Machine tool builders keep asking us for a small coolant pump that drops through the lid of their tank, with the motor on top and the pump end down in the liquid. Their fitters are tired of pumps that lose their prime and of seals that grit wears out. Ours has to start without priming, in water-based coolant with fine chips in it, and run all shift for 10,000 hours without greasing. If chips clog the pump end, a mechanic should be able to clear it with a screwdriver and leave the motor closed.

The tank is fixed. The lid has a 100 mm opening with four M6 bolts on a 130 mm circle, and the tank floor is 200 mm below the lid. The liquid stands between 30 and 135 mm below the lid. Guards limit us to 170 mm above the lid and 120 mm out from the centre of the opening, not counting pipe and cable fittings. One fitter lowers the pump in by hand, so keep it under 9 kg. The pipe is 1/2 NPT and needs a female thread above the lid. The cable comes in half-inch conduit, which takes a 22.2 mm hole. The supply is 460 V, three-phase, 60 Hz, and customers order by rating: 1/8 hp. I want 20 L/min at 2 m of head and at least 5 m with the valve shut.

Plan on 6,000 a year at a factory cost under $120. We have a general machine shop, a press shop, a winding room and a paint line. Foundries, die casters, plastics and rubber moulders, sheet-metal shops, heat treaters and the usual catalogue suppliers are all within reach.

## Design

**Grit below, bearings above**

At the lowest level only 65 mm of liquid is left over the tank floor, and the pump chamber has to lie inside that. I put the pump's lowest point 179 mm below the lid, which leaves 21 mm under it for chips. The chamber's roof is then 153.5 mm down, still 18.5 mm under the lowest level. The impeller is always wet, so nothing needs priming.

The first choice is what holds the shaft down there. A bush beside the impeller would allow a thin shaft, but it would run in grit for 10,000 hours. I hang the impeller on an overhung shaft instead and keep both ball bearings above the lid. From the middle of the lower bearing to the hub is 209 mm. I assume 10 N of side load from the liquid. An 11.8 mm steel stem then bends 10 × 209³ / (3 × 206,000 × 952) = 0.16 mm, and bending between the bearings adds about 0.03 mm. The closest wall is 1.2 mm from the impeller's rim. An 8 mm stem would bend 0.73 mm and use up more than half of that gap. I estimate the first critical speed at 5,000 rpm, against about 3,400 rpm running.

The second choice is how to keep pressure from escaping where the shaft enters the chamber. A close bush there would again trap grit. I leave a 22 mm opening round the shaft and put vanes on both faces of the impeller, so the opening becomes a second inlet. With a plain upper face it would be a leak: its ring of 271 mm² is larger than the 177 mm² bore of the riser.

A 64 mm impeller at 3,400 rpm has a rim speed of 11.4 m/s. Taking half of u²/g as shut-off head gives 6.6 m, or 0.65 bar. The riser is drilled 15 mm, so 20 L/min climbs at 1.9 m/s.

Liquid that creeps up the shaft meets a rubber slinger in the guarded neck above the flange. A lip seal 18 mm higher keeps mist out of the lower bearing. Neither stands in the coolant.

**Everything above the lid in 170 mm**

A bought motor would need a coupling. My layout stands 151 mm above the lid, and a coupling of about 35 mm would bring it to 186 mm. So the motor is ours and its shaft carries the impeller. The bearing bosses reach into the rings of end turns, by 2 mm below and 8 mm above. A terminal box on top would add 44 mm, so it goes upright on the side.

Two poles on 60 Hz give a field at 3,600 rpm. The stator is 88 mm across and 45 mm long, with 24 slots, wound in star so that each phase sees 460/√3 = 266 V. The rotor runs with a 0.3 mm air gap. I estimate 97 W at 3,400 rpm, which is 0.27 N·m, and up to 2.2 N·m at starting.

That air gap decides how the parts locate. The stator seat, the upper bearing's pocket and the recess that fits the body are bored in one chucking of the housing. The body's 94 mm spigot and its lower bearing pocket are turned in one clamping. With the play at its largest, the two castings can sit 0.055 mm off centre, which leaves 0.245 mm of the gap. Runout, bearing play and the shaft's bend still have to be taken off that.

The lower bearing, a 6201, stands on a shoulder in the body and carries the rotor's weight, about 40 N of thrust and 45 N of preload. A circlip lets it rise only 0.1 mm. The upper one, a 6200, floats under a wave washer that takes out the end play and leaves room for heat growth.

**Castings the price allows**

The stem could be a closed tube, but that needs a long core. Two flat legs, one of them holding the riser, draw from a sand mould parted through both. So the chamber, legs, flange and motor seat are one casting. Stainless steel would resist rust better, but the $120 aim points to painted grey iron, and the 9 kg limit leaves room for its weight. The housing and bottom cover are also sand-cast iron. At 6,000 a year a pattern pays back easily, and most of the outside stays as cast. The housing's ten ribs stand upright and draw with it. They leave 18 mm for a socket over each tank bolt, and the two above the outlet are shorter, so that a pipe elbow can turn.

The bottom cover is held by three M5 screws whose heads serve as feet. The impeller is brass, cast in a metal die, because open vanes draw straight along the axis. The shaft is C45, turned and then ground on its seats.

The terminal box is die-cast aluminium with 2.5 mm walls. Its sponge gaskets are squeezed by about a third until metal stops meet, so tightening the screws can't crush them. The guard and the stator and rotor cores are stamped, the rotor's cage is die-cast through its stack, and gaskets and film parts are cut on steel-rule dies. Bearings, seal, circlip, washers, screws and nuts are bought.

**Putting it together**

The finished stator is pressed into the housing, with the wave washer already greased into its pocket and the leads fed out through the wall. Box base and terminal board follow. The cast rotor is shrunk on the shaft and both bearings are pressed on, with the circlip waiting above the lower one.

The seal goes into the body. A fork holds the slinger in the neck while the shaft comes down through both, and the circlip is sprung in. The housing drops over and takes two M6 screws. From below come the shim, impeller, washers, screw and cover. The shim is chosen so that the vanes clear the cover by 0.5 mm. Last, the guard slides round the flat leg from behind and takes one M4 screw.

**Check against the brief**

- Lid opening and bolts: met. The widest part below the flange is 94 mm against 100 mm, and the four 7.5 mm holes lie on the 130 mm circle.
- Tank depth: met, with 21 mm left under the feet.
- Lowest level: the chamber is covered by 18.5 mm. Whether the upper inlet draws air there is to be tested. If it does, the opening needs a baffle.
- Highest level: met. It stays 30 mm below the lid, and slinger and seal are above the lid.
- Height above the lid: met, 151 mm of 170 mm.
- Reach from the centre: met, about 101 mm of 120 mm, at the box's corners.
- Mass: by the volumes, 7.62 + 0.80 for the ribs + 0.03 for the guard = 8.45 kg against 9 kg. Thick castings could use up that 6%, so it isn't shown yet. The first pump is still to be weighed. That is heavy for this power, and iron is the reason.
- Pipe and conduit: met, a female 1/2-14 NPT 18.5 mm above the lid and a 22.2 mm hole.
- Supply and rating: wound for 460 V only. The estimate of 97 W is just above the 93 W of 1/8 hp, so it is to be tested, and the winding changed if it falls short.
- 20 L/min at 2 m: I estimate 30 to 38 L/min, to be tested.
- 5 m with the valve shut: 6.6 m by calculation, to be tested.
- No priming: met for starting, with 18.5 mm of liquid over the chamber at the lowest level. Keeping its prime there hangs on the air test.
- Clearing chips: open. Once the pump is lifted out a screwdriver should do, which is to be tried on a clogged one. Lifting it out takes a socket for the tank bolts and a wrench for the pipe, and the buyer must say whether that is allowed. Three cross-recessed screws free the cover and the motor stays closed. The upper vanes lie behind the impeller's disc, so the impeller must come off too, and a nut there would need a spanner. A cross-recessed M4 screw in the shaft's end holds it instead. It leaves 1.2 mm of steel beside the shaft's flat, where an M5 would leave 0.7 mm. Tightened to 2 N·m, it takes 2 / 0.032 = 63 N at the rim to hold the impeller by hand. The shim behind it must go back. There is no strainer, so chips do get in.
- Running all shift: to be tested, and my main doubt. Of an estimated 150 W of input, about 53 W must leave as heat, without a fan. The housing's 0.042 m², at 10 W/m²K and 60 K of rise, sheds only 25 W. The box, flange and wetted legs would have to carry the rest, which no sum shows. The missing 28 W need 28 / (10 × 60) = 0.047 m² more surface, so the housing has ten cast ribs, 95 mm long and 4.8 mm thick on average. Eight stand out 27 mm and two 18 mm, which gives 2 × 95 × (8 × 27 + 2 × 18) = 47,900 mm², or 0.048 m², for 0.8 kg. Ribs that face each other radiate little and may shed only half of the 28 W, so the heat trial must show that the body leads the other 14 W into the coolant. That path must be worked out first, and if it falls short, the ribs must grow or the motor's losses fall.
- 10,000 hours: to be tested. Bearing grease and the seal's lip will decide it. The bearings are sealed and greased for life, but how long that is at running temperature must be calculated.
- Cost: not costed, so $120 isn't shown until every part is priced. Sand-cast iron, the shared shaft and screw heads as feet serve it.

Two more trade-offs remain. Swapped phases run the pump backwards, so the fitter must check rotation at the slinger. A plain ring would hide its direction, so a stripe of white tyre paint, which stretches with the rubber, crosses the rim and shows it as the slinger slows. The shaft spins there within a finger's reach, so a guard closes the neck: a U of 1.5 mm stainless sheet that stands 14 mm clear of the slinger and leaves it in view through 5 mm holes. Changing the bearings means taking off the impeller, the housing and also the guard, because a fork must hold the slinger again when the shaft goes back.

Besides the other tests above, four trials hold up the release: no finger through the guard, the mark seen through it, the winding's heat measured over a full shift, and a clogged pump, once lifted out, cleared with a screwdriver alone.

design.py (build123d, millimetres) builds the pieces and their assembly, and ends with product, the parts list, where each made piece names the folder of its shop programs. Its other words: bodies: what moves as one, the first standing still; joins: how the copies of a body hold; joints: a tree, each at 0 in the pose drawn; after: joints that move first; flexible: thin and springy; order: each copy with the way it comes from, and how far; show: about six seconds of the product at work; stands: false if it is held, hung or bolted down; mounted: what a wall, door or bench holds; along: threaded on before the wire is fixed; in_place: wound, tied or threaded where it sits; yearly: how many are made in a year; spec: the ratings, loads, sizes and flows of such a product; harnesses: wires and cables with their ends, holds and runs, cut to length; tolerances: datums, sizes and fits that matter, by piece. Part 1 of 2:

FILE: design.py
"""Vertical immersion coolant pump: 1/8 HP, 460 V three-phase, two poles, turning clockwise seen from above."""
from functools import cache
from math import cos, radians, sin, tan

from build123d import *


UP = (Align.CENTER, Align.CENTER, Align.MIN)
DOWN = (Align.CENTER, Align.CENTER, Align.MAX)
SAND_DRAFT, POCKET_DRAFT, DIE_DRAFT, PIN_DRAFT = 1.1, 1.5, 1.5, 3
PITCH = {4: 0.7, 5: 0.8, 6: 1}
CLEAR = {4: 4.5, 5: 5.5, 6: 6.6}
EDGE_BREAK = 0.4  # on the cut edges of body and housing that a hand meets

# Pump body, parted at x = 0; heights from the floor
CHAMBER_D, JOINT_Z, ROOF_Z, ROOF_HOLE = 90, 16, 25.5, 22
CEILING_Z, RIM_STOCK = 20.8, 1.5  # the rim is turned
VOLUTE_R = (33.2, 33.6, 38.5)  # at the tongue, half way round and at the riser
SKIRT_Z, SKIRT_FROM = 13.5, -135  # a low skirt enters the cover and centres it
TONGUE_Z, TONGUE_FROM = 7.5, 35  # the tongue reaches down to the cover's floor
FOOT_R, FOOT_ANGLES = 40, (60, 180, 300)
LEG_W, NECK_W = 43, 45
FLAT_LEG = (-26, -27.3, -31.7, -35)  # y of the inner ridge, the edge's two corners and the outer ridge
RISER_LEG = (20.5, 27.3, 31.7, 36.5)
RISER_NECK = (19, 33, 37, 42)
RISER_Y, RISER_D = 32, 24
RISER_BORE = 15
FLANGE_Z, FLANGE_TOP, FLANGE_W, FLANGE_CORNER, FLANGE_ROUND = 179, 185.8, 124, 54.5, 18
FLANGE_EDGE = 1  # rounded above, bevelled below
REGISTER_D, REGISTER_H, REGISTER_LAND = 94, 2.7, 1.4  # enters the tank lid's opening by a lead-in
BOLT_CIRCLE, BOLT_HOLE = 130, 7.5
OUTLET_Z, OUTLET_Y, OUTLET_D = 197.5, 65, 30
NPT_D, NPT_PITCH, NPT_TAPER, NPT_HAND = 21.22, 1.814, 1 / 16, 8.13  # 1/2-14 NPT, ASME B1.20.1: major diameter at the face, hand-tight length
NPT_DRILL, NPT_DEPTH = 18.25, 17.4  # the taper tap's tip at gauge depth
OUTLET_DEPTH = OUTLET_Y - RISER_Y + 2
SEAT_Z, SEAM_Z, SEAT_D = 207, 222, 105
SPIGOT_D, SPIGOT_H, SPIGOT_PLAY = 94, 3, 0.04
WELL_D, WELL_Z, BOSS_D = 85, 213, 42
WELL_RISE = 3  # the well's floor thickens toward the boss, and feeds it from the riser's neck as it freezes
SHAFT_HOLE = 14
EAR_X, EAR_TIP, EAR_ROOT, EAR_W, EAR_ROOT_W = 57, 64.5, 47, 25, 33
BODY_EAR_Z = (208, 218.5)

# Bearings and seal: bore, outside, width
LOWER_BEARING, LOWER_BEARING_Z = (12, 32, 10), 220  # 6201, ISO 15
UPPER_BEARING, UPPER_BEARING_Z = (10, 30, 9), 310  # 6200, ISO 15
SEAL, SEAL_Z = (12, 22, 7), 211  # DIN 3760
WAVE_ID, WAVE_OD, WAVE_T, WAVE_H = 24.7, 29.6, 0.4, 1.5  # pressed from 2.6 free, which preloads both bearings with 45 N
SHOULDER_D = 27  # the body touches only the outer ring
CLIP_T, CLIP_GROOVE, CLIP_SLOT, CLIP_EDGE = 1.2, 33.7, 1.3, 2.7  # DIN 472 32 x 1.2 locates the lower bearing upward
CLIP_Z = LOWER_BEARING_Z + LOWER_BEARING[2]
BOSS_TOP = CLIP_Z + CLIP_SLOT + CLIP_EDGE

# Motor
STACK_Z, STACK_H, STATOR_D, STATOR_BORE, AIR_GAP = 252, 45, 88, 46, 0.3
SLOTS, TOOTH_W, SLOT_MOUTH, SLOT_TOP, SLOT_CENTRE = 24, 2.5, 1.8, 24, 31.6
FILM_T, CUFF = 0.25, 2.5  # liners, wedges and phase papers
WEDGE_CENTRE, WEDGE_TIP = 25.65, 28.4  # the U-shaped wedge's legs lie 3 mm along the liner's
END_TURN_R, END_TURN_GAP, END_TURN_H = (25, 37), 3, 17
PAPER_R, PAPER_H = (29, 33), 15.5  # the end turns lie in three tiers, one a phase, with paper between
STITCHES, STITCH_ARC, LACING_W, LACING_T = 12, 3, 1.6, 0.3
BARS, BAR_CENTRES, ROTOR_TOOTH_W, SKEW = 18, (16.4, 20.2), 3, 15
RING_R, RING_H = (10, 22.4), 7  # bars and rings are sized for A380: 97 W at 3400 rpm
ROTOR_BORE, ROTOR_PRESS, STATOR_PRESS = 15, 0.02, 0.06
ROTOR_D = STATOR_BORE - 2 * AIR_GAP

# Motor housing; heights from its rim
HOUSING_H, BAND_H, HOUSING_D, HOUSING_DRAFT = 108, 12, 100, 2
CROWN_R, CROWN_H = 37, 104.3
EAR_Z, EAR_SEAT, EAR_SPOT = 1.5, 11, 12.5
ROOM_D, ROOM_H, RELIEF_D = 82, 101.5, 25
STATOR_STOP = STACK_Z + STACK_H - SEAM_Z
POCKET_Z = UPPER_BEARING_Z - SEAM_Z - 1
POCKET_TOP = UPPER_BEARING_Z + UPPER_BEARING[2] + WAVE_H - SEAM_Z
PAD_Y, PAD_Z, PAD_W, PAD_BLEND = -51.8, 51, 60, 10
PAD = Plane((0, PAD_Y, PAD_Z), (1, 0, 0), (0, -cos(radians(HOUSING_DRAFT)), sin(radians(HOUSING_DRAFT))))
PAD_THREAD, PAD_DRILLED, LEAD_HOLE = 8.6, 10, 18
RIB_ROOT, RIB_W, RIB_TOP = 42, 6.6, 97  # the root lies within the wall
RIBS = ((14, 77), (34, 77), (56, 77), (69.6, 77), (83.2, 68), (96.8, 68), (110.4, 77), (124, 77), (326, 77), (346, 77))  # angle and tip: clear of tank bolts, ear screws, label and pipe elbow
LABEL_Z, LABEL_H, LABEL_ARC, LABEL_T = 48.5, 48.5, 70, 0.2

# Terminal box: x across, y up, z away from the pad
BOX_W, BOX_L, BOX_ROUND, BOX_WALL = 58, 96, 5, 2.5
BASE_H, BASE_FLOOR, LID_H, LID_SEAT, NOTCH = 8, 3, 33, 11, 10.5
NOTCH_ROUND, ROOM_ROUND = 4, 2
PAD_GASKET_T, PAD_GAP, LID_GASKET_T, LID_GAP, LID_GASKET_W = 3, 2, 2, 1.3, 3.2  # each gasket is squeezed by a third
STOP_D, STOP_HOLE = 8, 8.6
CONDUIT_D, CONDUIT_Y, CONDUIT_Z = 22.2, -19, 15.5  # for a 1/2 in conduit fitting and its 29 mm locknut
PANEL_W, PANEL_L, PANEL_Y, PANEL_DEPTH = 45, 26, 21.5, 0.6
LID_SCREWS = [(i * (BOX_W - NOTCH) / 2, j * (BOX_L - NOTCH) / 2) for i in (-1, 1) for j in (-1, 1)]
BASE_SCREWS = [(i * 20.5, j * 17) for i in (-1, 1) for j in (-1, 1)]
LEAD_AT, EARTH_AT, POST_D = (0, -32), (17, -29), 9
GROMMET_BORE, GROMMET_HOLE, GROMMET_D, GROMMET_T = 7, 10, 14, 1.5
BOARD_Y, BOARD_W, BOARD_L, BOARD_T = 14, 13, 60, 6  # the terminal board's foot
BLOCK_Y, BLOCK_W, BLOCK_L, BLOCK_T = 2.5, 50, 25, 8
BAY_W, BARRIER_H, BOARD_DRAFT = 12, 23, 1  # barriers stop the lugs and give 9.5 mm or more of air and creepage
BOARD_SCREWS = [(0, -24), (0, 24)]
STUD_Y, STUD_PITCH, STUD_SEAT, LUG_T = 5, 16, 5.5, 0.8  # the studs' heads are moulded in
STUDS = [(k * STUD_PITCH, STUD_Y) for k in (-1, 0, 1)]  # U V W; the star point is spliced in the winding
POSTS = [(x, y + BOARD_Y) for x, y in BOARD_SCREWS]
PAD_SCREWS = [*BASE_SCREWS, EARTH_AT]  # the earth screw passes the base and threads into the housing

# Bottom cover; heights from its underside
COVER_Z, COVER_RIM, BOWL_D, LUG_D, LUG_SPOT, FOOT_H = 1.5, 4.5, 82, 10, 12, 3.7
COVER_H = JOINT_Z - COVER_Z
BOWL_BORE, BOWL_FLOOR, SKIRT_PLAY, INLET_D = 72, 5.5, 0.15, 30

# Impeller; heights from its top, downward. The upper vanes draw from the opening in the roof, the lower from the cover's inlet
IMPELLER_Z, IMPELLER_D, DISC_T, HUB_D, HUB_H = 20, 64, 3, 16, 8
VANES, VANE_T, UPPER_VANE_H, LOWER_VANE_H, VANE_DRAFT = 6, 3, 3.5, 6, 2
VANE_LINE = ((14, 0), (23, 38), (33, 63))  # radius and angle: swept back
HUB_BORE, FLAT = 8, 3.25
IMPELLER_H = UPPER_VANE_H + DISC_T + LOWER_VANE_H
SHIM = (8, 14, 0.5)  # DIN 988, chosen at assembly so that the vanes clear the cover by 0.5
HUB_WASHER = (4.3, 12, 1)  # ISO 7093
HUB_WASHER_Z = IMPELLER_Z - HUB_H - HUB_WASHER[2]

SLINGER_Z, SLINGER_D, SLINGER_T, SLINGER_BORE = 191.7, 22, 1.5, 10.2

# Neck guard: a U round the flat leg, which is spot-faced for it
GUARD_Z, GUARD_H, GUARD_W, GUARD_T, GUARD_BEND = 188.9, 15, 50, 1.5, 1.5  # the width is inside
GUARD_BACK, GUARD_END, GUARD_SPOT = -34.4, 36, 17

# Shaft: diameter and top of each step, from the floor
TIP_Z, STEM_D = IMPELLER_Z - HUB_H + 0.5, 11.8  # the tip ends within the hub, so that its screw clamps the impeller
TIP_THREAD, TIP_DRILLED = 10.5, 13  # depths for the M4 screw
SHAFT_STEPS = {
    "hub": (HUB_BORE - 0.04, IMPELLER_Z + SHIM[2]),
    "stem": (STEM_D, SLINGER_Z),
    "slinger groove": (11, SLINGER_Z + SLINGER_T),
    "neck": (STEM_D, SEAL_Z - 2),
    "seal track": (SEAL[0] - 0.1, LOWER_BEARING_Z - 1.5),  # at the low end of the seal's h11, so that the bearing passes clear
    "lower journal": (LOWER_BEARING[0] + 0.01, CLIP_Z),
    "collar": (16, STACK_Z),
    "rotor": (ROTOR_BORE + ROTOR_PRESS, STACK_Z + STACK_H),
    "lead": (ROTOR_BORE - 0.6, UPPER_BEARING_Z),
    "upper journal": (UPPER_BEARING[0] + 0.01, UPPER_BEARING_Z + UPPER_BEARING[2]),
}

PAN_HEAD = {4: (8, 3.1), 5: (9.5, 3.7), 6: (12, 4.6)}  # ISO 7045
NUT = {4: (7, 3.2)}  # ISO 4032
WASHER_T = 0.8  # ISO 7089
LOCK_RING, LOCK_T = {4: (4.6, 7.6), 5: (5.6, 9.2), 6: (6.8, 11.8)}, {4: 0.9, 5: 1.2, 6: 1.6}  # DIN 127 B, pressed flat
LUG_SEAT = FOOT_H + LOCK_T[5] - COVER_Z


def polar(r, angle):
    return r * cos(radians(angle)), r * sin(radians(angle))


def lean(length, angle):
    return length * tan(radians(angle))


def housing_r(z):
    return HOUSING_D / 2 - lean(z - BAND_H, HOUSING_DRAFT)


FEET = [polar(FOOT_R, a) for a in FOOT_ANGLES]
BOLTS = [polar(BOLT_CIRCLE / 2, 45 + 90 * k) for k in range(4)]
BOLT_MOUTHS = [(x, y, FLANGE_TOP - lean(abs(x), SAND_DRAFT)) for x, y in BOLTS]
EARS = [(-EAR_X, 0), (EAR_X, 0)]


def turned(*corners):
    """A solid of revolution about z, from corners (r, z) or (r, z, rounding)."""
    with BuildPart() as part:
        with BuildSketch(Plane.XZ) as section:
            with BuildLine():
                Polyline(*[c[:2] for c in corners], close=True)
            make_face()
            for r, z, radius in (c for c in corners if len(c) == 3):
                fillet(section.vertices().sort_by_distance((r, z, 0))[0], radius)
        revolve(axis=Axis.Z)
    return part.part


def drilled(d, depth):
    """A blind hole along +z with the point of a 140 degree drill."""
    return turned((0, 0), (d / 2, 0), (d / 2, depth), (0, depth + lean(d / 2, 20)))


def countersunk(d, depth):
    """A hole along -z whose mouth is broken."""
    return turned((0, 1), (0, -depth), (d / 2, -depth), (d / 2, -EDGE_BREAK), (d / 2 + EDGE_BREAK + 1, 1))


def drafted_plate(outline, bottom, top, rounding, ends):
    """A plate of the body that thins toward +x; ends names the rounded edges, 0 below and -1 above."""
    slope = lean(1, SAND_DRAFT)
    with BuildPart() as plate:
        with BuildSketch(Plane.XY.offset(bottom - 2)):
            add(outline)
        extrude(amount=top - bottom + 4)
        split(bisect_by=Plane((0, 0, top), z_dir=(-slope, 0, -1)))
        split(bisect_by=Plane((0, 0, bottom), z_dir=(-slope, 0, 1)))
        faces = plate.faces().filter_by(Axis.Z, tolerance=5).sort_by(Axis.Z)
        fillet([edge for end in ends for edge in faces[end].edges()], rounding)
    return plate.part


def disc(d):
    with BuildSketch() as outline:
        Circle(d / 2)
    return outline.sketch.rotate(Axis.Z, 180)


def eared(d):
    """A circle with the two ears for the housing screws."""
    with BuildSketch() as outline:
        Circle(d / 2)
        with PolarLocations(0, 2):
            Polygon((EAR_ROOT, -EAR_ROOT_W / 2), (EAR_TIP, -EAR_W / 2), (EAR_TIP, EAR_W / 2), (EAR_ROOT, EAR_ROOT_W / 2), align=None)
        fillet(outline.vertices(), 4)
    return outline.sketch


def flange_outline():
    with BuildSketch() as outline:
        with BuildLine():
            for a in range(0, 360, 90):
                ThreePointArc(polar(FLANGE_CORNER * 2**0.5, a - 45), polar(FLANGE_W / 2, a), polar(FLANGE_CORNER * 2**0.5, a + 45))
        make_face()
        fillet(outline.vertices(), FLANGE_ROUND)
    return outline.sketch


def cast_flange():
    """The lower edge's bevel is cast on through the stock, so that facing leaves no square edge."""
    with BuildPart() as plate:
        with BuildSketch(Plane.XY.offset(FLANGE_Z - 5)):
            add(flange_outline())
        extrude(amount=FLANGE_TOP - FLANGE_Z + 10)
        chamfer(plate.edges().group_by(Axis.Z)[0], 5 + FLANGE_EDGE)
        add(drafted_plate(flange_outline(), FLANGE_Z - REGISTER_H, FLANGE_TOP, FLANGE_EDGE, [-1]), mode=Mode.INTERSECT)
    return plate.part


def leg_section(ys, width=LEG_W):
    a, b, c, d = sorted(ys)
    with BuildSketch() as section:
        Polygon((0, a), (width / 2, b), (width / 2, c), (0, d), (-width / 2, c), (-width / 2, b), align=None)
        fillet([v for v in section.vertices() if abs(v.X) > 1], 1.2)
    return section.sketch


def volute():
    """Two half circles that widen clockwise from the tongue to the riser's mouth."""
    tongue, half, mouth = VOLUTE_R
    with BuildSketch() as outline:
        with BuildLine():
            CenterArc((0, (tongue - half) / 2), (tongue + half) / 2, -90, 180)
            CenterArc((0, (mouth - half) / 2), (mouth + half) / 2, 90, 180)
            Line((0, tongue), (0, mouth))
        make_face()
        with Locations((0, RISER_Y)):
            Circle(RISER_BORE / 2 + 0.8)
        fillet(outline.vertices().filter_by(lambda v: v.Y > 0 and abs(v.X) > 1), 1.5)
    return outline.sketch


def skirt(outside, stock=0):
    """Skirt and tongue, which both end at the riser; stock lengthens the tongue."""
    inside = VOLUTE_R[0] - 3
    with BuildPart() as wall:
        for bottom, start in ((SKIRT_Z, SKIRT_FROM), (TONGUE_Z - stock, TONGUE_FROM)):
            with BuildSketch(Plane.YZ):
                Polygon((inside, bottom), (outside / 2, bottom), (outside / 2, JOINT_Z), (inside, JOINT_Z), align=None)
            revolve(axis=-Axis.Z, revolution_arc=90 - start)
    return wall.part


@cache
def body_outside(stock=0):
    """The body's cast outside, solid; stock lies on the two ends, the chamber's rim and the outlet."""
    with BuildPart() as body:
        add(drafted_plate(disc(CHAMBER_D + 2 * RIM_STOCK), 0, ROOF_Z, 4, [-1]))
        if not stock:
            Cylinder(CHAMBER_D / 2, 3 * ROOF_Z, rotation=(0, 0, 180), mode=Mode.INTERSECT)
        add(cast_flange())
        add(drafted_plate(disc(SEAT_D), SEAT_Z, BOSS_TOP, 3, [0]))
        add(drafted_plate(eared(SEAT_D - 1), *BODY_EAR_Z, 2, [0, -1]))
        extrude(Pos(0, 0, CEILING_Z) * leg_section(FLAT_LEG), WELL_Z - CEILING_Z)
        fillet(body.edges(Select.NEW), 2)
        extrude(Pos(0, 0, FLANGE_Z) * leg_section(RISER_NECK, NECK_W), WELL_Z - FLANGE_Z)
        fillet(body.edges(Select.NEW), 2)
        extrude(Pos(0, 0, CEILING_Z) * leg_section(RISER_LEG), FLANGE_Z - CEILING_Z)
        fillet(body.edges(Select.NEW), 2)
        with Locations((0, RISER_Y, CEILING_Z)):
            Cylinder(RISER_D / 2, FLANGE_Z - CEILING_Z, 180, align=None)
        with BuildSketch(Plane.XZ.offset(-RISER_Y)):
            with Locations((0, OUTLET_Z)):
                Circle(OUTLET_D / 2)
        extrude(amount=RISER_Y - OUTLET_Y - stock)
        with BuildSketch(Plane.XZ.offset(-RISER_Y)):  # fills the nook between outlet and flange
            with Locations((0, FLANGE_Z)):
                Rectangle(OUTLET_D - 4, OUTLET_Z - FLANGE_Z, align=(Align.CENTER, Align.MIN))
        extrude(amount=RISER_Y - FLANGE_W / 2 + 2)
        slope = lean(1, SAND_DRAFT) if stock else 0
        split(bisect_by=Plane((0, 0, JOINT_Z - stock), z_dir=(-slope, 0, 1)))
        split(bisect_by=Plane((0, 0, SEAM_Z + stock), z_dir=(-slope, 0, -1)))
        split(bisect_by=Plane.YZ)
        mirror(about=Plane.YZ)
    return body.part


def well(top):
    """The ring-shaped room round the lower bearing's boss."""
    draft = lean(top - WELL_Z, POCKET_DRAFT)
    return turned((BOSS_D / 2, WELL_Z + WELL_RISE, 3), (WELL_D / 2, WELL_Z, 3), (WELL_D / 2 + draft, top), (BOSS_D / 2 - draft, top))


def make_body():
    spigot, top, pocket, seal = (SPIGOT_D - SPIGOT_PLAY) / 2, SEAM_Z + SPIGOT_H, LOWER_BEARING[1] / 2, SEAL[1] / 2
    with BuildPart() as body:
        add(body_outside())
        levels = body.edges().group_by(Axis.Z)
        chamfer([*levels[0], *levels[-1], *body.edges().group_by(Axis.Y)[-1]], EDGE_BREAK)  # chamber's joint, motor's seam, outlet
        # motor seat
        add(turned((0, SEAM_Z), (spigot, SEAM_Z), (spigot, top - 0.5), (spigot - 0.5, top), (BOSS_D / 2, top), (BOSS_D / 2, BOSS_TOP), (0, BOSS_TOP)))
        add(well(BOSS_TOP), mode=Mode.SUBTRACT)
        add(turned((0, FLANGE_Z - 5), (SHAFT_HOLE / 2, FLANGE_Z - 5), (SHAFT_HOLE / 2, SEAL_Z), (seal, SEAL_Z), (seal, LOWER_BEARING_Z - 1.7),
                   (seal + 0.3, LOWER_BEARING_Z - 0.7), (SHOULDER_D / 2, LOWER_BEARING_Z - 0.7), (SHOULDER_D / 2, LOWER_BEARING_Z),
                   (pocket, LOWER_BEARING_Z), (pocket, BOSS_TOP - 0.5), (pocket + 0.5, BOSS_TOP), (0, BOSS_TOP)), mode=Mode.SUBTRACT)
        with Locations((0, 0, CLIP_Z)):
            Cylinder(CLIP_GROOVE / 2, CLIP_SLOT, align=UP, mode=Mode.SUBTRACT)
        # flange
        add(turned((REGISTER_D / 2 - REGISTER_H + REGISTER_LAND, FLANGE_Z - REGISTER_H), (FLANGE_W, FLANGE_Z - 5), (FLANGE_W, FLANGE_Z),
                   (REGISTER_D / 2, FLANGE_Z), (REGISTER_D / 2, FLANGE_Z - REGISTER_LAND)), mode=Mode.SUBTRACT)
        with Locations(*BOLT_MOUTHS, *[Location((x, y, FLANGE_Z), (180, 0, 0)) for x, y in BOLTS]):
            add(countersunk(BOLT_HOLE, FLANGE_TOP - FLANGE_Z), mode=Mode.SUBTRACT)
        with Locations(*[(x, y, SEAT_Z) for x, y in EARS]):
            Cylinder(6 / 2, SEAM_Z - SEAT_Z, align=UP, mode=Mode.SUBTRACT)
        # guard's seat and thread in the flat leg
        with Locations(Plane((0, GUARD_BACK, GUARD_Z + GUARD_H / 2), z_dir=(0, 1, 0))):
            Cylinder(GUARD_SPOT / 2, 5, align=DOWN, mode=Mode.SUBTRACT)
            Cylinder(4 / 2, 10, align=UP, mode=Mode.SUBTRACT)
        # chamber
        add(skirt(BOWL_BORE - SKIRT_PLAY))
        with BuildSketch(Plane.XY.offset(CEILING_Z)):
            add(volute())
        extrude(amount=-CEILING_Z, mode=Mode.SUBTRACT)
        Cylinder(ROOF_HOLE / 2, ROOF_Z + 1, align=UP, mode=Mode.SUBTRACT)
        with Locations(*FEET):
            Cylinder(5 / 2, ROOF_Z + 1, align=UP, mode=Mode.SUBTRACT)
        # riser and outlet
        with Locations((0, RISER_Y, CEILING_Z)):
            add(drilled(RISER_BORE, OUTLET_Z - CEILING_Z), mode=Mode.SUBTRACT)
        with Locations(Plane((0, OUTLET_Y, OUTLET_Z), z_dir=(0, -1, 0))):
            add(drilled(NPT_DRILL, OUTLET_DEPTH), mode=Mode.SUBTRACT)
            Cone(NPT_D / 2, (NPT_D - NPT_TAPER * NPT_DEPTH) / 2, NPT_DEPTH, align=UP, mode=Mode.SUBTRACT)
            Cone(NPT_D / 2 + EDGE_BREAK, NPT_D / 2 - EDGE_BREAK, 2 * EDGE_BREAK, align=UP, mode=Mode.SUBTRACT)
    return body.part


def pad(face):
    """The housing's flat for the terminal box, blended into the wall and drafted with it."""
    top, y = PAD_Z + BOX_L / 2, PAD_Y - face - lean(PAD_Z - EAR_Z, HOUSING_DRAFT)
    with BuildPart() as wall:
        with BuildSketch(Plane.XY.offset(EAR_Z)) as outline:
            Circle(housing_r(EAR_Z))
            Rectangle(PAD_W, -y, align=(Align.CENTER, Align.MAX))
            fillet(outline.vertices().filter_by(lambda v: y + 1 < v.Y < -1), PAD_BLEND)
        extrude(amount=top - EAR_Z, taper=HOUSING_DRAFT)
    return wall.part


@cache
def housing_outside(stock=0):
    """The housing's cast outside, solid; stock lies on rim and pad."""
    top = PAD_Z + BOX_L / 2
    with BuildPart() as housing:
        add(pad(stock))
        with BuildSketch(Plane.XZ):
            with BuildLine():
                Polyline((0, HOUSING_H), (0, top), (housing_r(top) - 0.3, top))
                crown = TangentArc((0, HOUSING_H), (CROWN_R, CROWN_H), tangent=(1, 0))
                TangentArc(crown @ 1, (housing_r(top) - 0.3, top), tangent=crown % 1)
            make_face()
        revolve(axis=Axis.Z)
        add(turned((0, -stock), (SEAT_D / 2 - lean(EAR_Z + stock, HOUSING_DRAFT), -stock), (SEAT_D / 2, EAR_Z), (0, EAR_Z)))
        with BuildSketch(Plane.XY.offset(EAR_Z)):  # cooling ribs
            for angle, tip in RIBS:
                with Locations(polar((RIB_ROOT + tip) / 2, angle)):
                    SlotCenterToCenter(tip - RIB_ROOT - RIB_W, RIB_W, rotation=angle)
        extrude(amount=RIB_TOP - EAR_Z, taper=SAND_DRAFT)
        with BuildSketch(Plane.XY.offset(EAR_Z)):
            add(eared(SEAT_D))
        band = extrude(amount=BAND_H - EAR_Z, taper=HOUSING_DRAFT, mode=Mode.PRIVATE)
        add(band.fillet(1.8, band.edges().group_by(Axis.Z)[-1]))
    return housing.part


def housing_room():
    """The housing's cast inside, with the upper bearing's boss hanging from the roof."""
    def wall(z):
        return ROOM_D / 2 + lean(STATOR_STOP - z, POCKET_DRAFT)

    low = POCKET_Z - 1.5
    draft = lean(ROOM_H - low, PIN_DRAFT)
    return turned((0, -5), (wall(-5), -5), (wall(ROOM_H), ROOM_H, 6), (BOSS_D / 2, ROOM_H, 3), (BOSS_D / 2 - draft, low),
                  (RELIEF_D / 2 + draft, low), (RELIEF_D / 2, ROOM_H, 2), (0, ROOM_H))


def make_housing():
    recess, seat, pocket, lead = SPIGOT_D / 2, STATOR_D / 2, UPPER_BEARING[1] / 2, STACK_Z - SEAM_Z
    with BuildPart() as housing:
        add(housing_outside())
        chamfer([*housing.edges().group_by(Axis.Z)[0], *housing.faces().sort_by(Axis.Y)[0].edges()], EDGE_BREAK)  # rim and pad
        add(housing_room(), mode=Mode.SUBTRACT)
        add(turned((0, 0), (recess + 0.5, 0), (recess, 0.5), (recess, SPIGOT_H + 0.5), (seat + 0.5, SPIGOT_H + 0.5), (seat + 0.5, lead - 2), (seat, lead),
                   (seat, STATOR_STOP), (BOSS_D / 2 + 1, STATOR_STOP), (BOSS_D / 2 + 1, POCKET_Z), (pocket + 0.5, POCKET_Z), (pocket, POCKET_Z + 0.5),
                   (pocket, POCKET_TOP), (0, POCKET_TOP)), mode=Mode.SUBTRACT)
        with Locations(*EARS):
            Cylinder(CLEAR[6] / 2, BAND_H, align=UP, mode=Mode.SUBTRACT)
        with Locations(*[(x, y, EAR_SEAT) for x, y in EARS]):  # spot faces
            Cylinder(EAR_SPOT / 2, 3, align=UP, mode=Mode.SUBTRACT)
        with Locations(PAD):
            with Locations(LEAD_AT):
                add(countersunk(LEAD_HOLE, 15), mode=Mode.SUBTRACT)
            with Locations(*PAD_SCREWS):
                Cylinder(4 / 2, PAD_THREAD, align=DOWN, mode=Mode.SUBTRACT)
                Cylinder((4 - PITCH[4]) / 2, PAD_DRILLED, align=DOWN, mode=Mode.SUBTRACT)
    return housing.part


def cover_outside(stock=0):
    """The bottom cover's cast outside, solid; stock lies on the joint face."""
    under, top = COVER_H - COVER_RIM, COVER_H + stock
    with BuildPart() as cover:
        add(turned((0, 0), (BOWL_D / 2 - lean(under, PIN_DRAFT), 0, 2), (BOWL_D / 2, under, 1.5), (CHAMBER_D / 2 - lean(COVER_RIM, POCKET_DRAFT), under),
                   (CHAMBER_D / 2 + lean(stock, POCKET_DRAFT), top), (0, top)))
        for angle in FOOT_ANGLES:
            with BuildSketch(Plane.XY.offset(under)):
                with Locations(polar(FOOT_R - LUG_D / 2 - 0.2, angle)):
                    SlotCenterToCenter(LUG_D, LUG_D, rotation=angle)
            extrude(amount=0.7 - under, taper=POCKET_DRAFT)
    return cover.part


def make_bottom_cover():
    with BuildPart() as cover:
        add(cover_outside())
        add(turned((0, 0), (INLET_D / 2, 0), (INLET_D / 2, BOWL_FLOOR), (BOWL_BORE / 2, BOWL_FLOOR), (BOWL_BORE / 2, COVER_H - 0.4),
                   (BOWL_BORE / 2 + 0.4, COVER_H), (0, COVER_H)), mode=Mode.SUBTRACT)
        with Locations(*FEET):
            Hole(CLEAR[5] / 2)
            Cylinder(LUG_SPOT / 2, LUG_SEAT, align=UP, mode=Mode.SUBTRACT)  # the screws' heads are the feet
    return cover.part


def impeller_casting(stock=0):
    """Disc, hub and both sets of vanes; stock lies on every face that is turned."""
    r, top, bottom, deep = IMPELLER_D / 2 + stock, -UPPER_VANE_H, -UPPER_VANE_H - DISC_T, IMPELLER_H + stock
    with BuildPart() as impeller:
        add(turned((0, stock), (0, -HUB_H - stock), (HUB_D / 2 - lean(stock, PIN_DRAFT), -HUB_H - stock), (HUB_D / 2 + lean(HUB_H + bottom, PIN_DRAFT), bottom, 1.2),
                   (r + 6, bottom), (r + 6, top), (HUB_D / 2 - lean(top, PIN_DRAFT), top, 2), (HUB_D / 2 - lean(stock, PIN_DRAFT), stock)))
        for root, height in ((top, UPPER_VANE_H + stock), (bottom, -LOWER_VANE_H - stock)):
            with BuildSketch(Plane.XY.offset(root)):
                with PolarLocations(0, VANES):
                    SlotArc(Edge.make_three_point_arc(*[polar(*p) for p in VANE_LINE]), VANE_T)
            extrude(amount=height, taper=VANE_DRAFT)
            fillet(impeller.edges(Select.LAST).filter_by_position(Axis.Z, root - 0.01, root + 0.01), 1.5)
        parting = [(r + lean(deep, VANE_DRAFT), top)] if stock else []
        add(turned((0, stock), (0, -deep), (r, -deep), *parting, (r, stock)), mode=Mode.INTERSECT)
    return impeller.part


def make_impeller():
    with BuildPart() as impeller:
        add(impeller_casting())
        with BuildSketch():
            Circle(HUB_BORE / 2)
            split(bisect_by=Plane.YZ.offset(FLAT), keep=Keep.BOTTOM)
        extrude(amount=-HUB_H, mode=Mode.SUBTRACT)
    return impeller.part


def shaft_profile():
    """The shaft's outline (r, z) from its tip, with a lead-in on every seat; slopes that the seal's lip passes are 20 degrees at most."""
    leads = {"hub": (0.4, 0.4), "stem": (0.8, 2.2), "neck": (0.4, 1.1), "seal track": (0.05, 1), "lower journal": (0.055, 1)}
    tails = {"stem": (0.4, 1.1), "rotor": (0.3 + ROTOR_PRESS / 2, 1), "upper journal": (0.5, 0.5)}
    corners, low = [], 0
    for name, (d, top) in SHAFT_STEPS.items():
        r, high = d / 2, top - TIP_Z
        corners += [(r - leads[name][0], low), (r, low + leads[name][1])] if name in leads else [(r, low)]
        corners += [(r, high - tails[name][1]), (r - tails[name][0], high)] if name in tails else [(r, high)]
        low = high
    return [c for c, before in zip(corners, [(0, 0), *corners]) if abs(c[0] - before[0]) + c[1] - before[1] > 0.01]


def make_shaft():
    profile = shaft_profile()
    with BuildPart() as shaft:
        add(turned((0, 0), *profile, (0, profile[-1][1])))
        with Locations((FLAT - 0.05, 0, 0)):  # drives the impeller
            Box(HUB_BORE, HUB_BORE, SHAFT_STEPS["hub"][1] - TIP_Z, align=(Align.MIN, Align.CENTER, Align.MIN), mode=Mode.SUBTRACT)
        Cylinder(4 / 2, TIP_THREAD, align=UP, mode=Mode.SUBTRACT)
        add(drilled(4 - PITCH[4], TIP_DRILLED), mode=Mode.SUBTRACT)
    return shaft.part


def slot_radius(x, count=SLOTS, tooth=TOOTH_W):
    """The radius of the circle at x that touches both flanks of a slot between parallel teeth."""
    return x * sin(radians(180 / count)) - tooth / 2


def pear(inner, outer, count, tooth):
    """The room between two parallel teeth, closed by arcs about x = inner and x = outer."""
    half = 180 / count
    with BuildSketch() as outline:
        with BuildLine():
            wide = CenterArc((outer, 0), slot_radius(outer, count, tooth), -90 - half, 180 + 2 * half)
            narrow = CenterArc((inner, 0), slot_radius(inner, count, tooth), 90 + half, 180 - 2 * half)
            Line(wide @ 1, narrow @ 0)
            Line(narrow @ 1, wide @ 0)
        make_face()
    return outline.sketch


def lined(films):
    """The room in a stator slot within so many films."""
    return pear(WEDGE_CENTRE, SLOT_CENTRE, SLOTS, TOOTH_W + 2 * films * FILM_T)


def slot(start, inset=0):
    """A round-bottomed stator slot along +x between parallel teeth."""
    half, r = 180 / SLOTS, slot_radius(SLOT_CENTRE) - inset
    y = (slot_radius(start) - inset) / cos(radians(half))
    with BuildSketch() as outline:
        with BuildLine():
            bottom = CenterArc((SLOT_CENTRE, 0), r, -90 - half, 180 + 2 * half)
            Polyline(bottom @ 1, (start, y), (start, -y), bottom @ 0)
        make_face()
    return outline.sketch


def make_stator_core(stock=0):
    with BuildPart() as core:
        with BuildSketch():
            Circle((STATOR_D + STATOR_PRESS) / 2 + stock)
            Circle(STATOR_BORE / 2, mode=Mode.SUBTRACT)
            with PolarLocations(0, SLOTS):
                add(slot(SLOT_TOP), mode=Mode.SUBTRACT)
            with PolarLocations(SLOT_TOP, SLOTS):
                Rectangle(4, SLOT_MOUTH, mode=Mode.SUBTRACT)
        extrude(amount=STACK_H)
    return core.part


def make_slot_liner():
    with BuildPart() as liner:
        with BuildSketch():
            add(slot(SLOT_TOP))
            add(slot(SLOT_TOP - 1, FILM_T), mode=Mode.SUBTRACT)
        extrude(amount=STACK_H + 2 * CUFF)
    return liner.part


def wedge_section():
    with BuildSketch() as section:
        add(lined(1))
        add(lined(2), mode=Mode.SUBTRACT)
        split(bisect_by=Plane.YZ.offset(WEDGE_TIP), keep=Keep.BOTTOM)
    return section.sketch


def make_slot_wedge():
    with BuildPart() as wedge:
        extrude(wedge_section(), STACK_H + 2 * CUFF)
    return wedge.part


def make_phase_paper(r):
    return Pos(0, 0, END_TURN_H - PAPER_H) * ring(2 * r, 2 * (r + FILM_T), PAPER_H)


def end_turn_section(more=0):
    inner, outer = END_TURN_R
    with BuildSketch() as section:
        with Locations(((inner + outer) / 2, END_TURN_H / 2)):
            Rectangle(outer - inner + 2 * more, END_TURN_H + 2 * more)
        root, *others = section.vertices().sort_by_distance((0, 0, 0))
        fillet(others, 3.5 + more)
        fillet(section.vertices().sort_by_distance(root)[0], 1 + more)
    return section.sketch


HEADS = [Pos(0, 0, STACK_H + END_TURN_GAP), Location((0, 0, -END_TURN_GAP), (180, 0, 0))]


def make_winding():
    with BuildPart() as head:
        revolve(Plane.XZ * end_turn_section(), Axis.Z)
        add([make_phase_paper(r) for r in PAPER_R], mode=Mode.SUBTRACT)
    reach = END_TURN_GAP + END_TURN_H - PAPER_H - 0.3
    with BuildPart() as winding:
        with BuildSketch(Plane.XY.offset(-reach)):
            with PolarLocations(0, SLOTS):
                add(lined(1) - wedge_section())
        extrude(amount=STACK_H + 2 * reach)
        with Locations(*HEADS):
            add(head.part)
    return winding.part


def rotor_bars():
    bar = Solid.extrude_linear_with_rotation(pear(*BAR_CENTRES, BARS, ROTOR_TOOTH_W).face(), (0, 0, 0), (0, 0, STACK_H), SKEW)
    return [bar.rotate(Axis.Z, 360 / BARS * k) for k in range(BARS)]


def make_rotor_core(stock=0):
    with BuildPart() as core:
        Cylinder(ROTOR_D / 2 + stock, STACK_H, align=UP)
        Hole(ROTOR_BORE / 2 - stock)
        add(rotor_bars(), mode=Mode.SUBTRACT)
    return core.part


def end_rings():
    (inner, outer), draft = RING_R, lean(RING_H, 5)
    ring = turned((inner, 0), (outer, 0), (outer - draft, RING_H, 1), (inner + draft, RING_H, 1))
    return [Pos(0, 0, STACK_H) * ring, Rot(180, 0, 0) * ring]


def make_rotor_cage():
    with BuildPart() as cage:
        add(end_rings())
        add(rotor_bars())
    return cage.part


def box_corners(more):
    """The four corners in which the lid screws stand, grown by more."""
    with BuildSketch() as corners:
        with GridLocations(BOX_W, BOX_L, 2, 2):
            RectangleRounded(2 * (NOTCH + more), 2 * (NOTCH + more), NOTCH_ROUND + more)
    return corners.sketch


def box_room(wall):
    """The inside of the box at its joint: it passes round a post at each lid screw."""
    with BuildSketch() as room:
        Rectangle(BOX_W - 2 * wall, BOX_L - 2 * wall)
        add(box_corners(wall), mode=Mode.SUBTRACT)
        fillet([v for v in room.vertices() if abs(v.X) > BOX_W / 2 - wall - 0.1 or abs(v.Y) > BOX_L / 2 - wall - 0.1], ROOM_ROUND)
    return room.sketch


def base_outside():
    """With stops on both sides, which limit the gaskets' squeeze."""
    with BuildPart() as base:
        with BuildSketch(Plane.XY.offset(BASE_H)):
            RectangleRounded(BOX_W, BOX_L, BOX_ROUND)
        extrude(amount=-BASE_H)
        draft(base.faces().group_by(Axis.Z)[1], Plane.XY.offset(BASE_H), -DIE_DRAFT)
        with BuildSketch(Plane.XY.offset(BASE_H)):
            RectangleRounded(BOX_W, BOX_L, BOX_ROUND)
            add(box_corners(-0.3), mode=Mode.INTERSECT)
        extrude(amount=LID_GAP, taper=PIN_DRAFT)
        with Locations(*PAD_SCREWS):
            Cone(STOP_D / 2 - lean(PAD_GAP, PIN_DRAFT), STOP_D / 2, PAD_GAP, align=DOWN)
    return base.part


def base_room():
    deep = BASE_H - BASE_FLOOR
    with BuildPart() as room:
        with BuildSketch(Plane.XY.offset(BASE_FLOOR)):
            add(box_room(BOX_WALL))
            with Locations(*POSTS, EARTH_AT):
                Circle(POST_D / 2, mode=Mode.SUBTRACT)
        extrude(amount=deep)
        draft(room.faces().group_by(Axis.Z)[1], Plane.XY.offset(BASE_H), -PIN_DRAFT)
        fillet(room.edges().group_by(Axis.Z)[0], 0.8)
        with Locations(LEAD_AT):
            add(turned((0, 0), (GROMMET_HOLE / 2, 0), (GROMMET_HOLE / 2 + lean(GROMMET_T, PIN_DRAFT), GROMMET_T), (LEAD_HOLE / 2, GROMMET_T),
                       (LEAD_HOLE / 2 + 1.5, BASE_FLOOR), (0, BASE_FLOOR)))
    return room.part


def make_box_base():
    with BuildPart() as base:
        add(base_outside())
        add(base_room(), mode=Mode.SUBTRACT)
        with Locations(*LID_SCREWS, *POSTS):
            Hole(4 / 2)
        with Locations(*PAD_SCREWS):
            Hole(CLEAR[4] / 2)
    return base.part


def conduit_pin(length):
    """The conduit hole's cone, from the inside of the lid's wall outward."""
    pin = turned((0, 0), (CONDUIT_D / 2, 0), (CONDUIT_D / 2 + lean(length, PIN_DRAFT), length), (0, length))
    return Plane((BOX_WALL + 1 - BOX_W / 2, CONDUIT_Y, CONDUIT_Z), z_dir=(-1, 0, 0)) * pin


def lid_outside():
    with BuildPart() as lid:
        with BuildSketch():
            RectangleRounded(BOX_W, BOX_L, BOX_ROUND)
        extrude(amount=LID_H, taper=DIE_DRAFT)
        flare = lean(LID_H - LID_SEAT, DIE_DRAFT)
        with BuildSketch(Plane.XY.offset(LID_H)):
            add(box_corners(flare))
        extrude(amount=LID_SEAT - LID_H, taper=DIE_DRAFT, mode=Mode.SUBTRACT)
        corners = [e for e in lid.edges() if abs(e.center().Z - (LID_H + LID_SEAT) / 2) < 0.1 and (abs(e.center().X) > BOX_W / 2 - 1 or abs(e.center().Y) > BOX_L / 2 - 1)]
        fillet(corners, 2)
        fillet(lid.edges().group_by(Axis.Z)[-1], 1.5)
        with BuildSketch(Plane.XY.offset(LID_H)):
            with Locations((0, PANEL_Y)):
                RectangleRounded(PANEL_W, PANEL_L, 1.5)
        extrude(amount=-PANEL_DEPTH, taper=15, mode=Mode.SUBTRACT)
    return lid.part


def lid_room():
    with BuildPart() as room:
        with BuildSketch():
            add(box_room(BOX_WALL))
        extrude(amount=LID_H - BOX_WALL)
        draft(room.faces().group_by(Axis.Z)[1], Plane.XY, DIE_DRAFT)
        fillet(room.edges().group_by(Axis.Z)[-1], 1)
        with Locations(*LID_SCREWS):
            Cone(CLEAR[4] / 2 + lean(LID_SEAT, 2), CLEAR[4] / 2, LID_SEAT, align=UP)
    return room.part


def make_box_lid():
    with BuildPart() as lid:
        add(lid_outside())
        add([lid_room(), conduit_pin(5)], mode=Mode.SUBTRACT)
    return lid.part


def make_lid_gasket():
    with BuildPart() as gasket:
        with BuildSketch():
            RectangleRounded(BOX_W, BOX_L, BOX_ROUND)
            add([box_room(LID_GASKET_W), box_corners(0)], mode=Mode.SUBTRACT)
        extrude(amount=LID_GASKET_T)
    return gasket.part


def make_pad_gasket():
    with BuildPart() as gasket:
        with BuildSketch():
            RectangleRounded(BOX_W - 1, BOX_L - 1, BOX_ROUND)
            with Locations(LEAD_AT):
                Circle(LEAD_HOLE / 2, mode=Mode.SUBTRACT)
            with Locations(*PAD_SCREWS):
                Circle(STOP_HOLE / 2, mode=Mode.SUBTRACT)
        extrude(amount=PAD_GASKET_T)
    return gasket.part


STUD_PLACES = [Location((x, y, STUD_SEAT), (180, 0, 0)) for x, y in STUDS]


def board_outside():
    """A block on a narrow foot, with a bay for each stud that is open toward the wires."""
    with BuildPart() as board:
        with BuildSketch():
            with Locations((0, BLOCK_Y)):
                RectangleRounded(BLOCK_W, BLOCK_L, 1.5)
        extrude(amount=BARRIER_H, taper=BOARD_DRAFT)
        with BuildSketch():
            RectangleRounded(BOARD_W, BOARD_L, 5)
        extrude(amount=BOARD_T, taper=BOARD_DRAFT)
        with BuildSketch(Plane.XY.offset(BARRIER_H)):
            with Locations(*[(x, y - BLOCK_L / 2) for x, y in STUDS]):
                SlotCenterToCenter(BLOCK_L, BAY_W, rotation=90)
        extrude(amount=BLOCK_T - BARRIER_H, taper=BOARD_DRAFT, mode=Mode.SUBTRACT)
    return board.part


def board_pins():
    with BuildPart() as pins:
        with Locations(*BOARD_SCREWS):
            Cone(CLEAR[4] / 2 + lean(BOARD_T, BOARD_DRAFT), CLEAR[4] / 2, BOARD_T, align=UP)
    return pins.part


def make_terminal_board():
    with BuildPart() as board:
        add(board_outside())
        add([board_pins(), *[place * make_stud() for place in STUD_PLACES]], mode=Mode.SUBTRACT)
    return board.part


def make_label():
    with BuildPart() as label:
        with BuildSketch(Plane.XZ):
            Rectangle(LABEL_T, LABEL_H, align=(Align.MIN, Align.MIN))
        revolve(axis=Axis((-housing_r(LABEL_Z), 0, 0), (0, 0, 1)), revolution_arc=LABEL_ARC / 2)
        mirror(about=Plane.XZ)
    return label.part


def ring(bore, outside, height):
    with BuildPart() as part:
        Cylinder(outside / 2, height, align=UP)
        Hole(bore / 2)
    return part.part


def make_slinger():
    return ring(SLINGER_BORE, SLINGER_D, SLINGER_T)


def guard_room(more):
    """The room within the guard, grown by more."""
    with BuildSketch() as room:
        with Locations((0, GUARD_BACK - more)):
            Rectangle(GUARD_W + 2 * more, GUARD_END - GUARD_BACK + more, align=(Align.CENTER, Align.MIN))
        fillet(room.vertices().filter_by(lambda v: v.Y < 0), GUARD_BEND + more)
    return room.sketch


def make_neck_guard():
    """Perforated on both sides of the neck; pushed in, its ends rest on the riser's neck."""
    with BuildPart() as guard:
        with BuildSketch():
            add(guard_room(GUARD_T))
            add(guard_room(0), mode=Mode.SUBTRACT)
        extrude(amount=GUARD_H)
        with BuildSketch(Plane.YZ):
            with Locations((0, GUARD_H / 2)):
                with GridLocations(8, 7.2, 7, 2):
                    Circle(5 / 2)
        extrude(amount=GUARD_W, both=True, mode=Mode.SUBTRACT)
        with Locations(Location((0, GUARD_BACK, GUARD_H / 2), (90, 0, 0))):
            Cylinder(CLEAR[4] / 2, 4 * GUARD_T, mode=Mode.SUBTRACT)
    return guard.part


# Bought parts
def ball_track(bore, outside, width, play=0):
    return Pos(0, 0, width / 2) * Solid.make_torus((bore + outside) / 4, 0.3 * width + play)


def make_inner_ring(bore, outside, width):
    return ring(bore, bore + 6.4, width) - ball_track(bore, outside, width, 0.02)


def make_outer_ring(bore, outside, width):
    """Balls and seals are drawn as part of this ring."""
    return turned((bore / 2 + 3.5, 0), (outside / 2, 0, 0.6), (outside / 2, width, 0.6), (bore / 2 + 3.5, width)) + ball_track(bore, outside, width)


def make_pan_screw(d, length):
    head, high = PAN_HEAD[d]
    with BuildPart() as screw:
        add(turned((0, -length), (0.4 * d, -length), (d / 2, 0.1 * d - length), (d / 2, 0), (head / 2, 0), (head / 2, high, 0.6 * high), (0, high)))
        with BuildSketch(Plane.XY.offset(high)):
            Rectangle(0.45 * head, 0.12 * head)
            Rectangle(0.12 * head, 0.45 * head)
        extrude(amount=-0.6 * high, mode=Mode.SUBTRACT)
    return screw.part


def hexagon(d, height):
    with BuildPart() as part:
        with BuildSketch():
            RegularPolygon(NUT[d][0] / 2, 6, major_radius=False)
        extrude(amount=height)
    return part.part


def make_nut(d):
    with BuildPart() as nut:
        add(hexagon(d, NUT[d][1]))
        Hole(d / 2)
    return nut.part


def make_stud():
    with BuildPart() as stud:
        add(hexagon(4, 2.8))
        Cylinder(4 / 2, 12, align=DOWN)
    return stud.part


def make_lock_washer(d):
    r = LOCK_RING[d][1] / 2
    with BuildPart() as washer:
        add(ring(*LOCK_RING[d], LOCK_T[d]))
        with Locations(Location((r, 0, LOCK_T[d] / 2), (30, 0, 0))):
            Box(r, 0.4, 4 * LOCK_T[d], mode=Mode.SUBTRACT)
    return washer.part


def make_toothed_washer():
    """DIN 6797 A for M4: its teeth cut through paint and bond lid and base to the earthed housing."""
    with BuildPart() as washer:
        with BuildSketch():
            Circle(8 / 2)
            Circle(4.3 / 2, mode=Mode.SUBTRACT)
            with PolarLocations(8 / 2, 8):
                Rectangle(1.8, 1.2, mode=Mode.SUBTRACT)
        extrude(amount=LOCK_T[4])
    return washer.part


def make_circlip():
    r = CLIP_GROOVE / 2
    with BuildPart() as clip:
        with BuildSketch():
            Circle(r)
            with Locations((0, -0.6)):
                Circle(r - 2.6, mode=Mode.SUBTRACT)
            with Locations((0, -r)):
                Rectangle(10, 10, mode=Mode.SUBTRACT)
            with PolarLocations(r - 2.9, 2, -114, 48, endpoint=True):
                Circle(2.6)
                Circle(1.25, mode=Mode.SUBTRACT)
        extrude(amount=CLIP_T)
    return clip.part


def make_lacing():
    """One tape that runs along the crown of the end turns and is stitched round them at every second tooth."""
    stitch = Solid.revolve((Plane.XZ * (end_turn_section(LACING_T) - end_turn_section())).face(), STITCH_ARC, Axis.Z)
    with BuildPart() as lacing:
        with Locations((0, 0, END_TURN_H)):
            add(ring(sum(END_TURN_R) - LACING_W, sum(END_TURN_R) + LACING_W, LACING_T))
        with PolarLocations(0, STITCHES, 180 / SLOTS - STITCH_ARC / 2):
            add(stitch)
    return lacing.part


def make_wave_washer():
    wave = (WAVE_H - WAVE_T) / 2
    edges = [Edge.make_spline([(*polar(d / 2, a), wave + wave * cos(radians(3 * a))) for a in range(0, 360, 10)], periodic=True) for d in (WAVE_ID, WAVE_OD)]
    with BuildPart() as washer:
        extrude(Face.make_surface_from_curves(*edges), amount=WAVE_T, dir=(0, 0, 1))
    return washer.part


def make_lip_seal():
    r, h, w = SEAL[0] / 2, (SEAL[1] - SEAL[0]) / 2, SEAL[2]
    case = [(0.93, 0), (1, 0.1), (1, 0.9), (0.93, 1), (0.76, 1), (0.72, 0.95), (0.72, 0.28)]
    lip = [(0.3, 0.28), (0.25, 0.42), (0.3, 0.56), (0.3, 0.76), (0.36, 0.8), (0.36, 0.88), (0.3, 0.95), (0.23, 0.95), (0, 0.72), (0.205, 0.28), (0.22, 0)]
    return turned(*[(r + a * h, b * w) for a, b in case], *[(r + a * w, b * w) for a, b in lip])


def make_grommet():
    bore, neck, rim, t = GROMMET_BORE / 2, GROMMET_HOLE / 2, GROMMET_D / 2, GROMMET_T
    return turned((bore, t + 2, 0.4), (bore, -2, 0.4), (rim, -2, 0.8), (rim, 0, 0.8), (neck, 0), (neck, t), (rim, t, 0.8), (rim, t + 2, 0.8))

# Places in the terminal box
ON_PAD = Pos(0, 0, SEAM_Z) * PAD.location
ON_BASE = ON_PAD * Pos(0, 0, PAD_GAP)
ON_LID = ON_BASE * Pos(0, 0, BASE_H + LID_GAP)
ON_BOARD = ON_BASE * Pos(0, BOARD_Y, BASE_H)
LUG_Z = BLOCK_T + NUT[4][1]
FLIP = Rot(180, 0, 0)

# Seats of the M4 spring and toothed washers
BASE_SEATS = [ON_BASE * Pos(x, y, BASE_FLOOR) for x, y in BASE_SCREWS]
BOARD_SEATS = [ON_BOARD * Pos(x, y, BOARD_T + WASHER_T) for x, y in BOARD_SCREWS]
EARTH_SEAT = ON_BASE * Pos(*EARTH_AT, BASE_H + 2 * WASHER_T)
STUD_SEATS = [ON_BOARD * Pos(x, y, LUG_Z + LUG_T) for x, y in STUDS]
LID_SEATS = [ON_LID * Pos(x, y, LID_SEAT) for x, y in LID_SCREWS]
LOCKED = Pos(0, 0, LOCK_T[4])
GUARD_SEAT = Plane((0, GUARD_BACK - GUARD_T, GUARD_Z + GUARD_H / 2), z_dir=(0, -1, 0)).location

if __name__ == "__main__":
    liner, wedge, stud, nut, washer = make_slot_liner(), make_slot_wedge(), make_stud(), make_nut(4), ring(4.3, 9, WASHER_T)
    ear_screw, foot_screw, long_screw, short_screw = make_pan_screw(6, 25), make_pan_screw(5, 20), make_pan_screw(4, 20), make_pan_screw(4, 12)
    lock, toothed, lacing = {d: make_lock_washer(d) for d in LOCK_T}, make_toothed_washer(), make_lacing()
    heads = [Pos(0, 0, STACK_Z) * head for head in HEADS]
    slots = [Rot(0, 0, 360 / SLOTS * k) for k in range(SLOTS)]
    assembly = Compound(children=[
        Location() * make_body(),  # Pump body-1
        Pos(0, 0, SEAM_Z) * make_housing(),  # Motor housing-1
        *[Pos(x, y, SEAM_Z + EAR_SEAT) * lock[6] for x, y in EARS],  # Housing washer
        *[Pos(x, y, SEAM_Z + EAR_SEAT + LOCK_T[6]) * ear_screw for x, y in EARS],  # Housing screw
        Pos(-housing_r(LABEL_Z), 0, SEAM_Z + LABEL_Z) * Rot(0, HOUSING_DRAFT, 180) * make_label(),  # Rating label-1
        Pos(0, 0, STACK_Z) * make_stator_core(),  # Stator core-1
        *[turn * Pos(0, 0, STACK_Z - CUFF) * liner for turn in slots],  # Slot liner
        *[turn * Pos(0, 0, STACK_Z - CUFF) * wedge for turn in slots],  # Slot wedge
        Pos(0, 0, STACK_Z) * make_winding(),  # Stator winding-1
        *[head * make_phase_paper(PAPER_R[0]) for head in heads],  # Inner phase paper
        *[head * make_phase_paper(PAPER_R[1]) for head in heads],  # Outer phase paper
        *[head * lacing for head in heads],  # Lacing
        Pos(0, 0, TIP_Z) * make_shaft(),  # Shaft-1
        Pos(0, 0, STACK_Z) * make_rotor_core(),  # Rotor core-1
        Pos(0, 0, STACK_Z) * make_rotor_cage(),  # Rotor cage-1
        Pos(0, 0, LOWER_BEARING_Z) * make_inner_ring(*LOWER_BEARING),  # Lower bearing inner ring-1
        Pos(0, 0, LOWER_BEARING_Z) * make_outer_ring(*LOWER_BEARING),  # Lower bearing outer ring-1
        Pos(0, 0, CLIP_Z) * make_circlip(),  # Circlip-1
        Pos(0, 0, UPPER_BEARING_Z) * make_inner_ring(*UPPER_BEARING),  # Upper bearing inner ring-1
        Pos(0, 0, UPPER_BEARING_Z) * make_outer_ring(*UPPER_BEARING),  # Upper bearing outer ring-1
        Pos(0, 0, UPPER_BEARING_Z + UPPER_BEARING[2]) * make_wave_washer(),  # Wave washer-1
        Pos(0, 0, SEAL_Z + SEAL[2]) * FLIP * make_lip_seal(),  # Lip seal-1
        Pos(0, 0, SLINGER_Z) * make_slinger(),  # Slinger-1
        Pos(0, 0, IMPELLER_Z) * make_impeller(),  # Impeller-1
        Pos(0, 0, IMPELLER_Z) * ring(*SHIM),  # Impeller shim-1
        Pos(0, 0, HUB_WASHER_Z) * ring(*HUB_WASHER),  # Impeller washer-1
        Pos(0, 0, HUB_WASHER_Z) * FLIP * lock[4],  # Lock washer-1
        Pos(0, 0, HUB_WASHER_Z - LOCK_T[4]) * FLIP * short_screw,  # Impeller screw-1
        Pos(0, 0, COVER_Z) * make_bottom_cover(),  # Bottom cover-1
        *[Pos(x, y, FOOT_H) * lock[5] for x, y in FEET],  # Cover washer
        *[Pos(x, y, FOOT_H) * FLIP * foot_screw for x, y in FEET],  # Cover screw
        Pos(0, 0, GUARD_Z) * make_neck_guard(),  # Neck guard-1
        GUARD_SEAT * lock[4],  # Guard washer-1
        GUARD_SEAT * LOCKED * make_pan_screw(4, 10),  # Guard screw-1
        ON_PAD * Pos(0, 0, (PAD_GAP - PAD_GASKET_T) / 2) * make_pad_gasket(),  # Pad gasket-1
        ON_BASE * make_box_base(),  # Box base-1
        ON_BASE * Pos(*LEAD_AT) * make_grommet(),  # Grommet-1
        *[seat * lock[4] for seat in (*BOARD_SEATS, EARTH_SEAT, *STUD_SEATS)],  # Box washer
        *[seat * toothed for seat in (*BASE_SEATS, *LID_SEATS)],  # Toothed washer
        *[seat * LOCKED * short_screw for seat in BASE_SEATS],  # Base screw
        *[EARTH_SEAT * Pos(0, 0, -k * WASHER_T) * washer for k in (2, 1)],  # Earth washer
        EARTH_SEAT * LOCKED * long_screw,  # Earth screw-1
        ON_BOARD * make_terminal_board(),  # Terminal board-1
        *[seat * Pos(0, 0, -WASHER_T) * washer for seat in BOARD_SEATS],  # Board washer
        *[seat * LOCKED * make_pan_screw(4, 14) for seat in BOARD_SEATS],  # Board screw
        *[ON_BOARD * place * stud for place in STUD_PLACES],  # Terminal stud
        *[ON_BOARD * Pos(x, y, z) * nut for z in (BLOCK_T, LUG_Z + LUG_T + LOCK_T[4]) for x, y in STUDS],  # Terminal nut
        ON_LID * Pos(0, 0, -(LID_GAP + LID_GASKET_T) / 2) * make_lid_gasket(),  # Lid gasket-1
        ON_LID * make_box_lid(),  # Box lid-1
        *[seat * LOCKED * long_screw for seat in LID_SEATS],  # Lid screw
    ])


def copies(name, last, first=1):
    return [f"{name}-{k}" for k in range(first, last + 1)]


def put(names, way, travel):
    return {"put": [names] if isinstance(names, str) else names, "from": list(way), "travel": travel}


def in_box(x, y, z):
    return tuple((ON_BASE * Pos(x, y, z)).position)
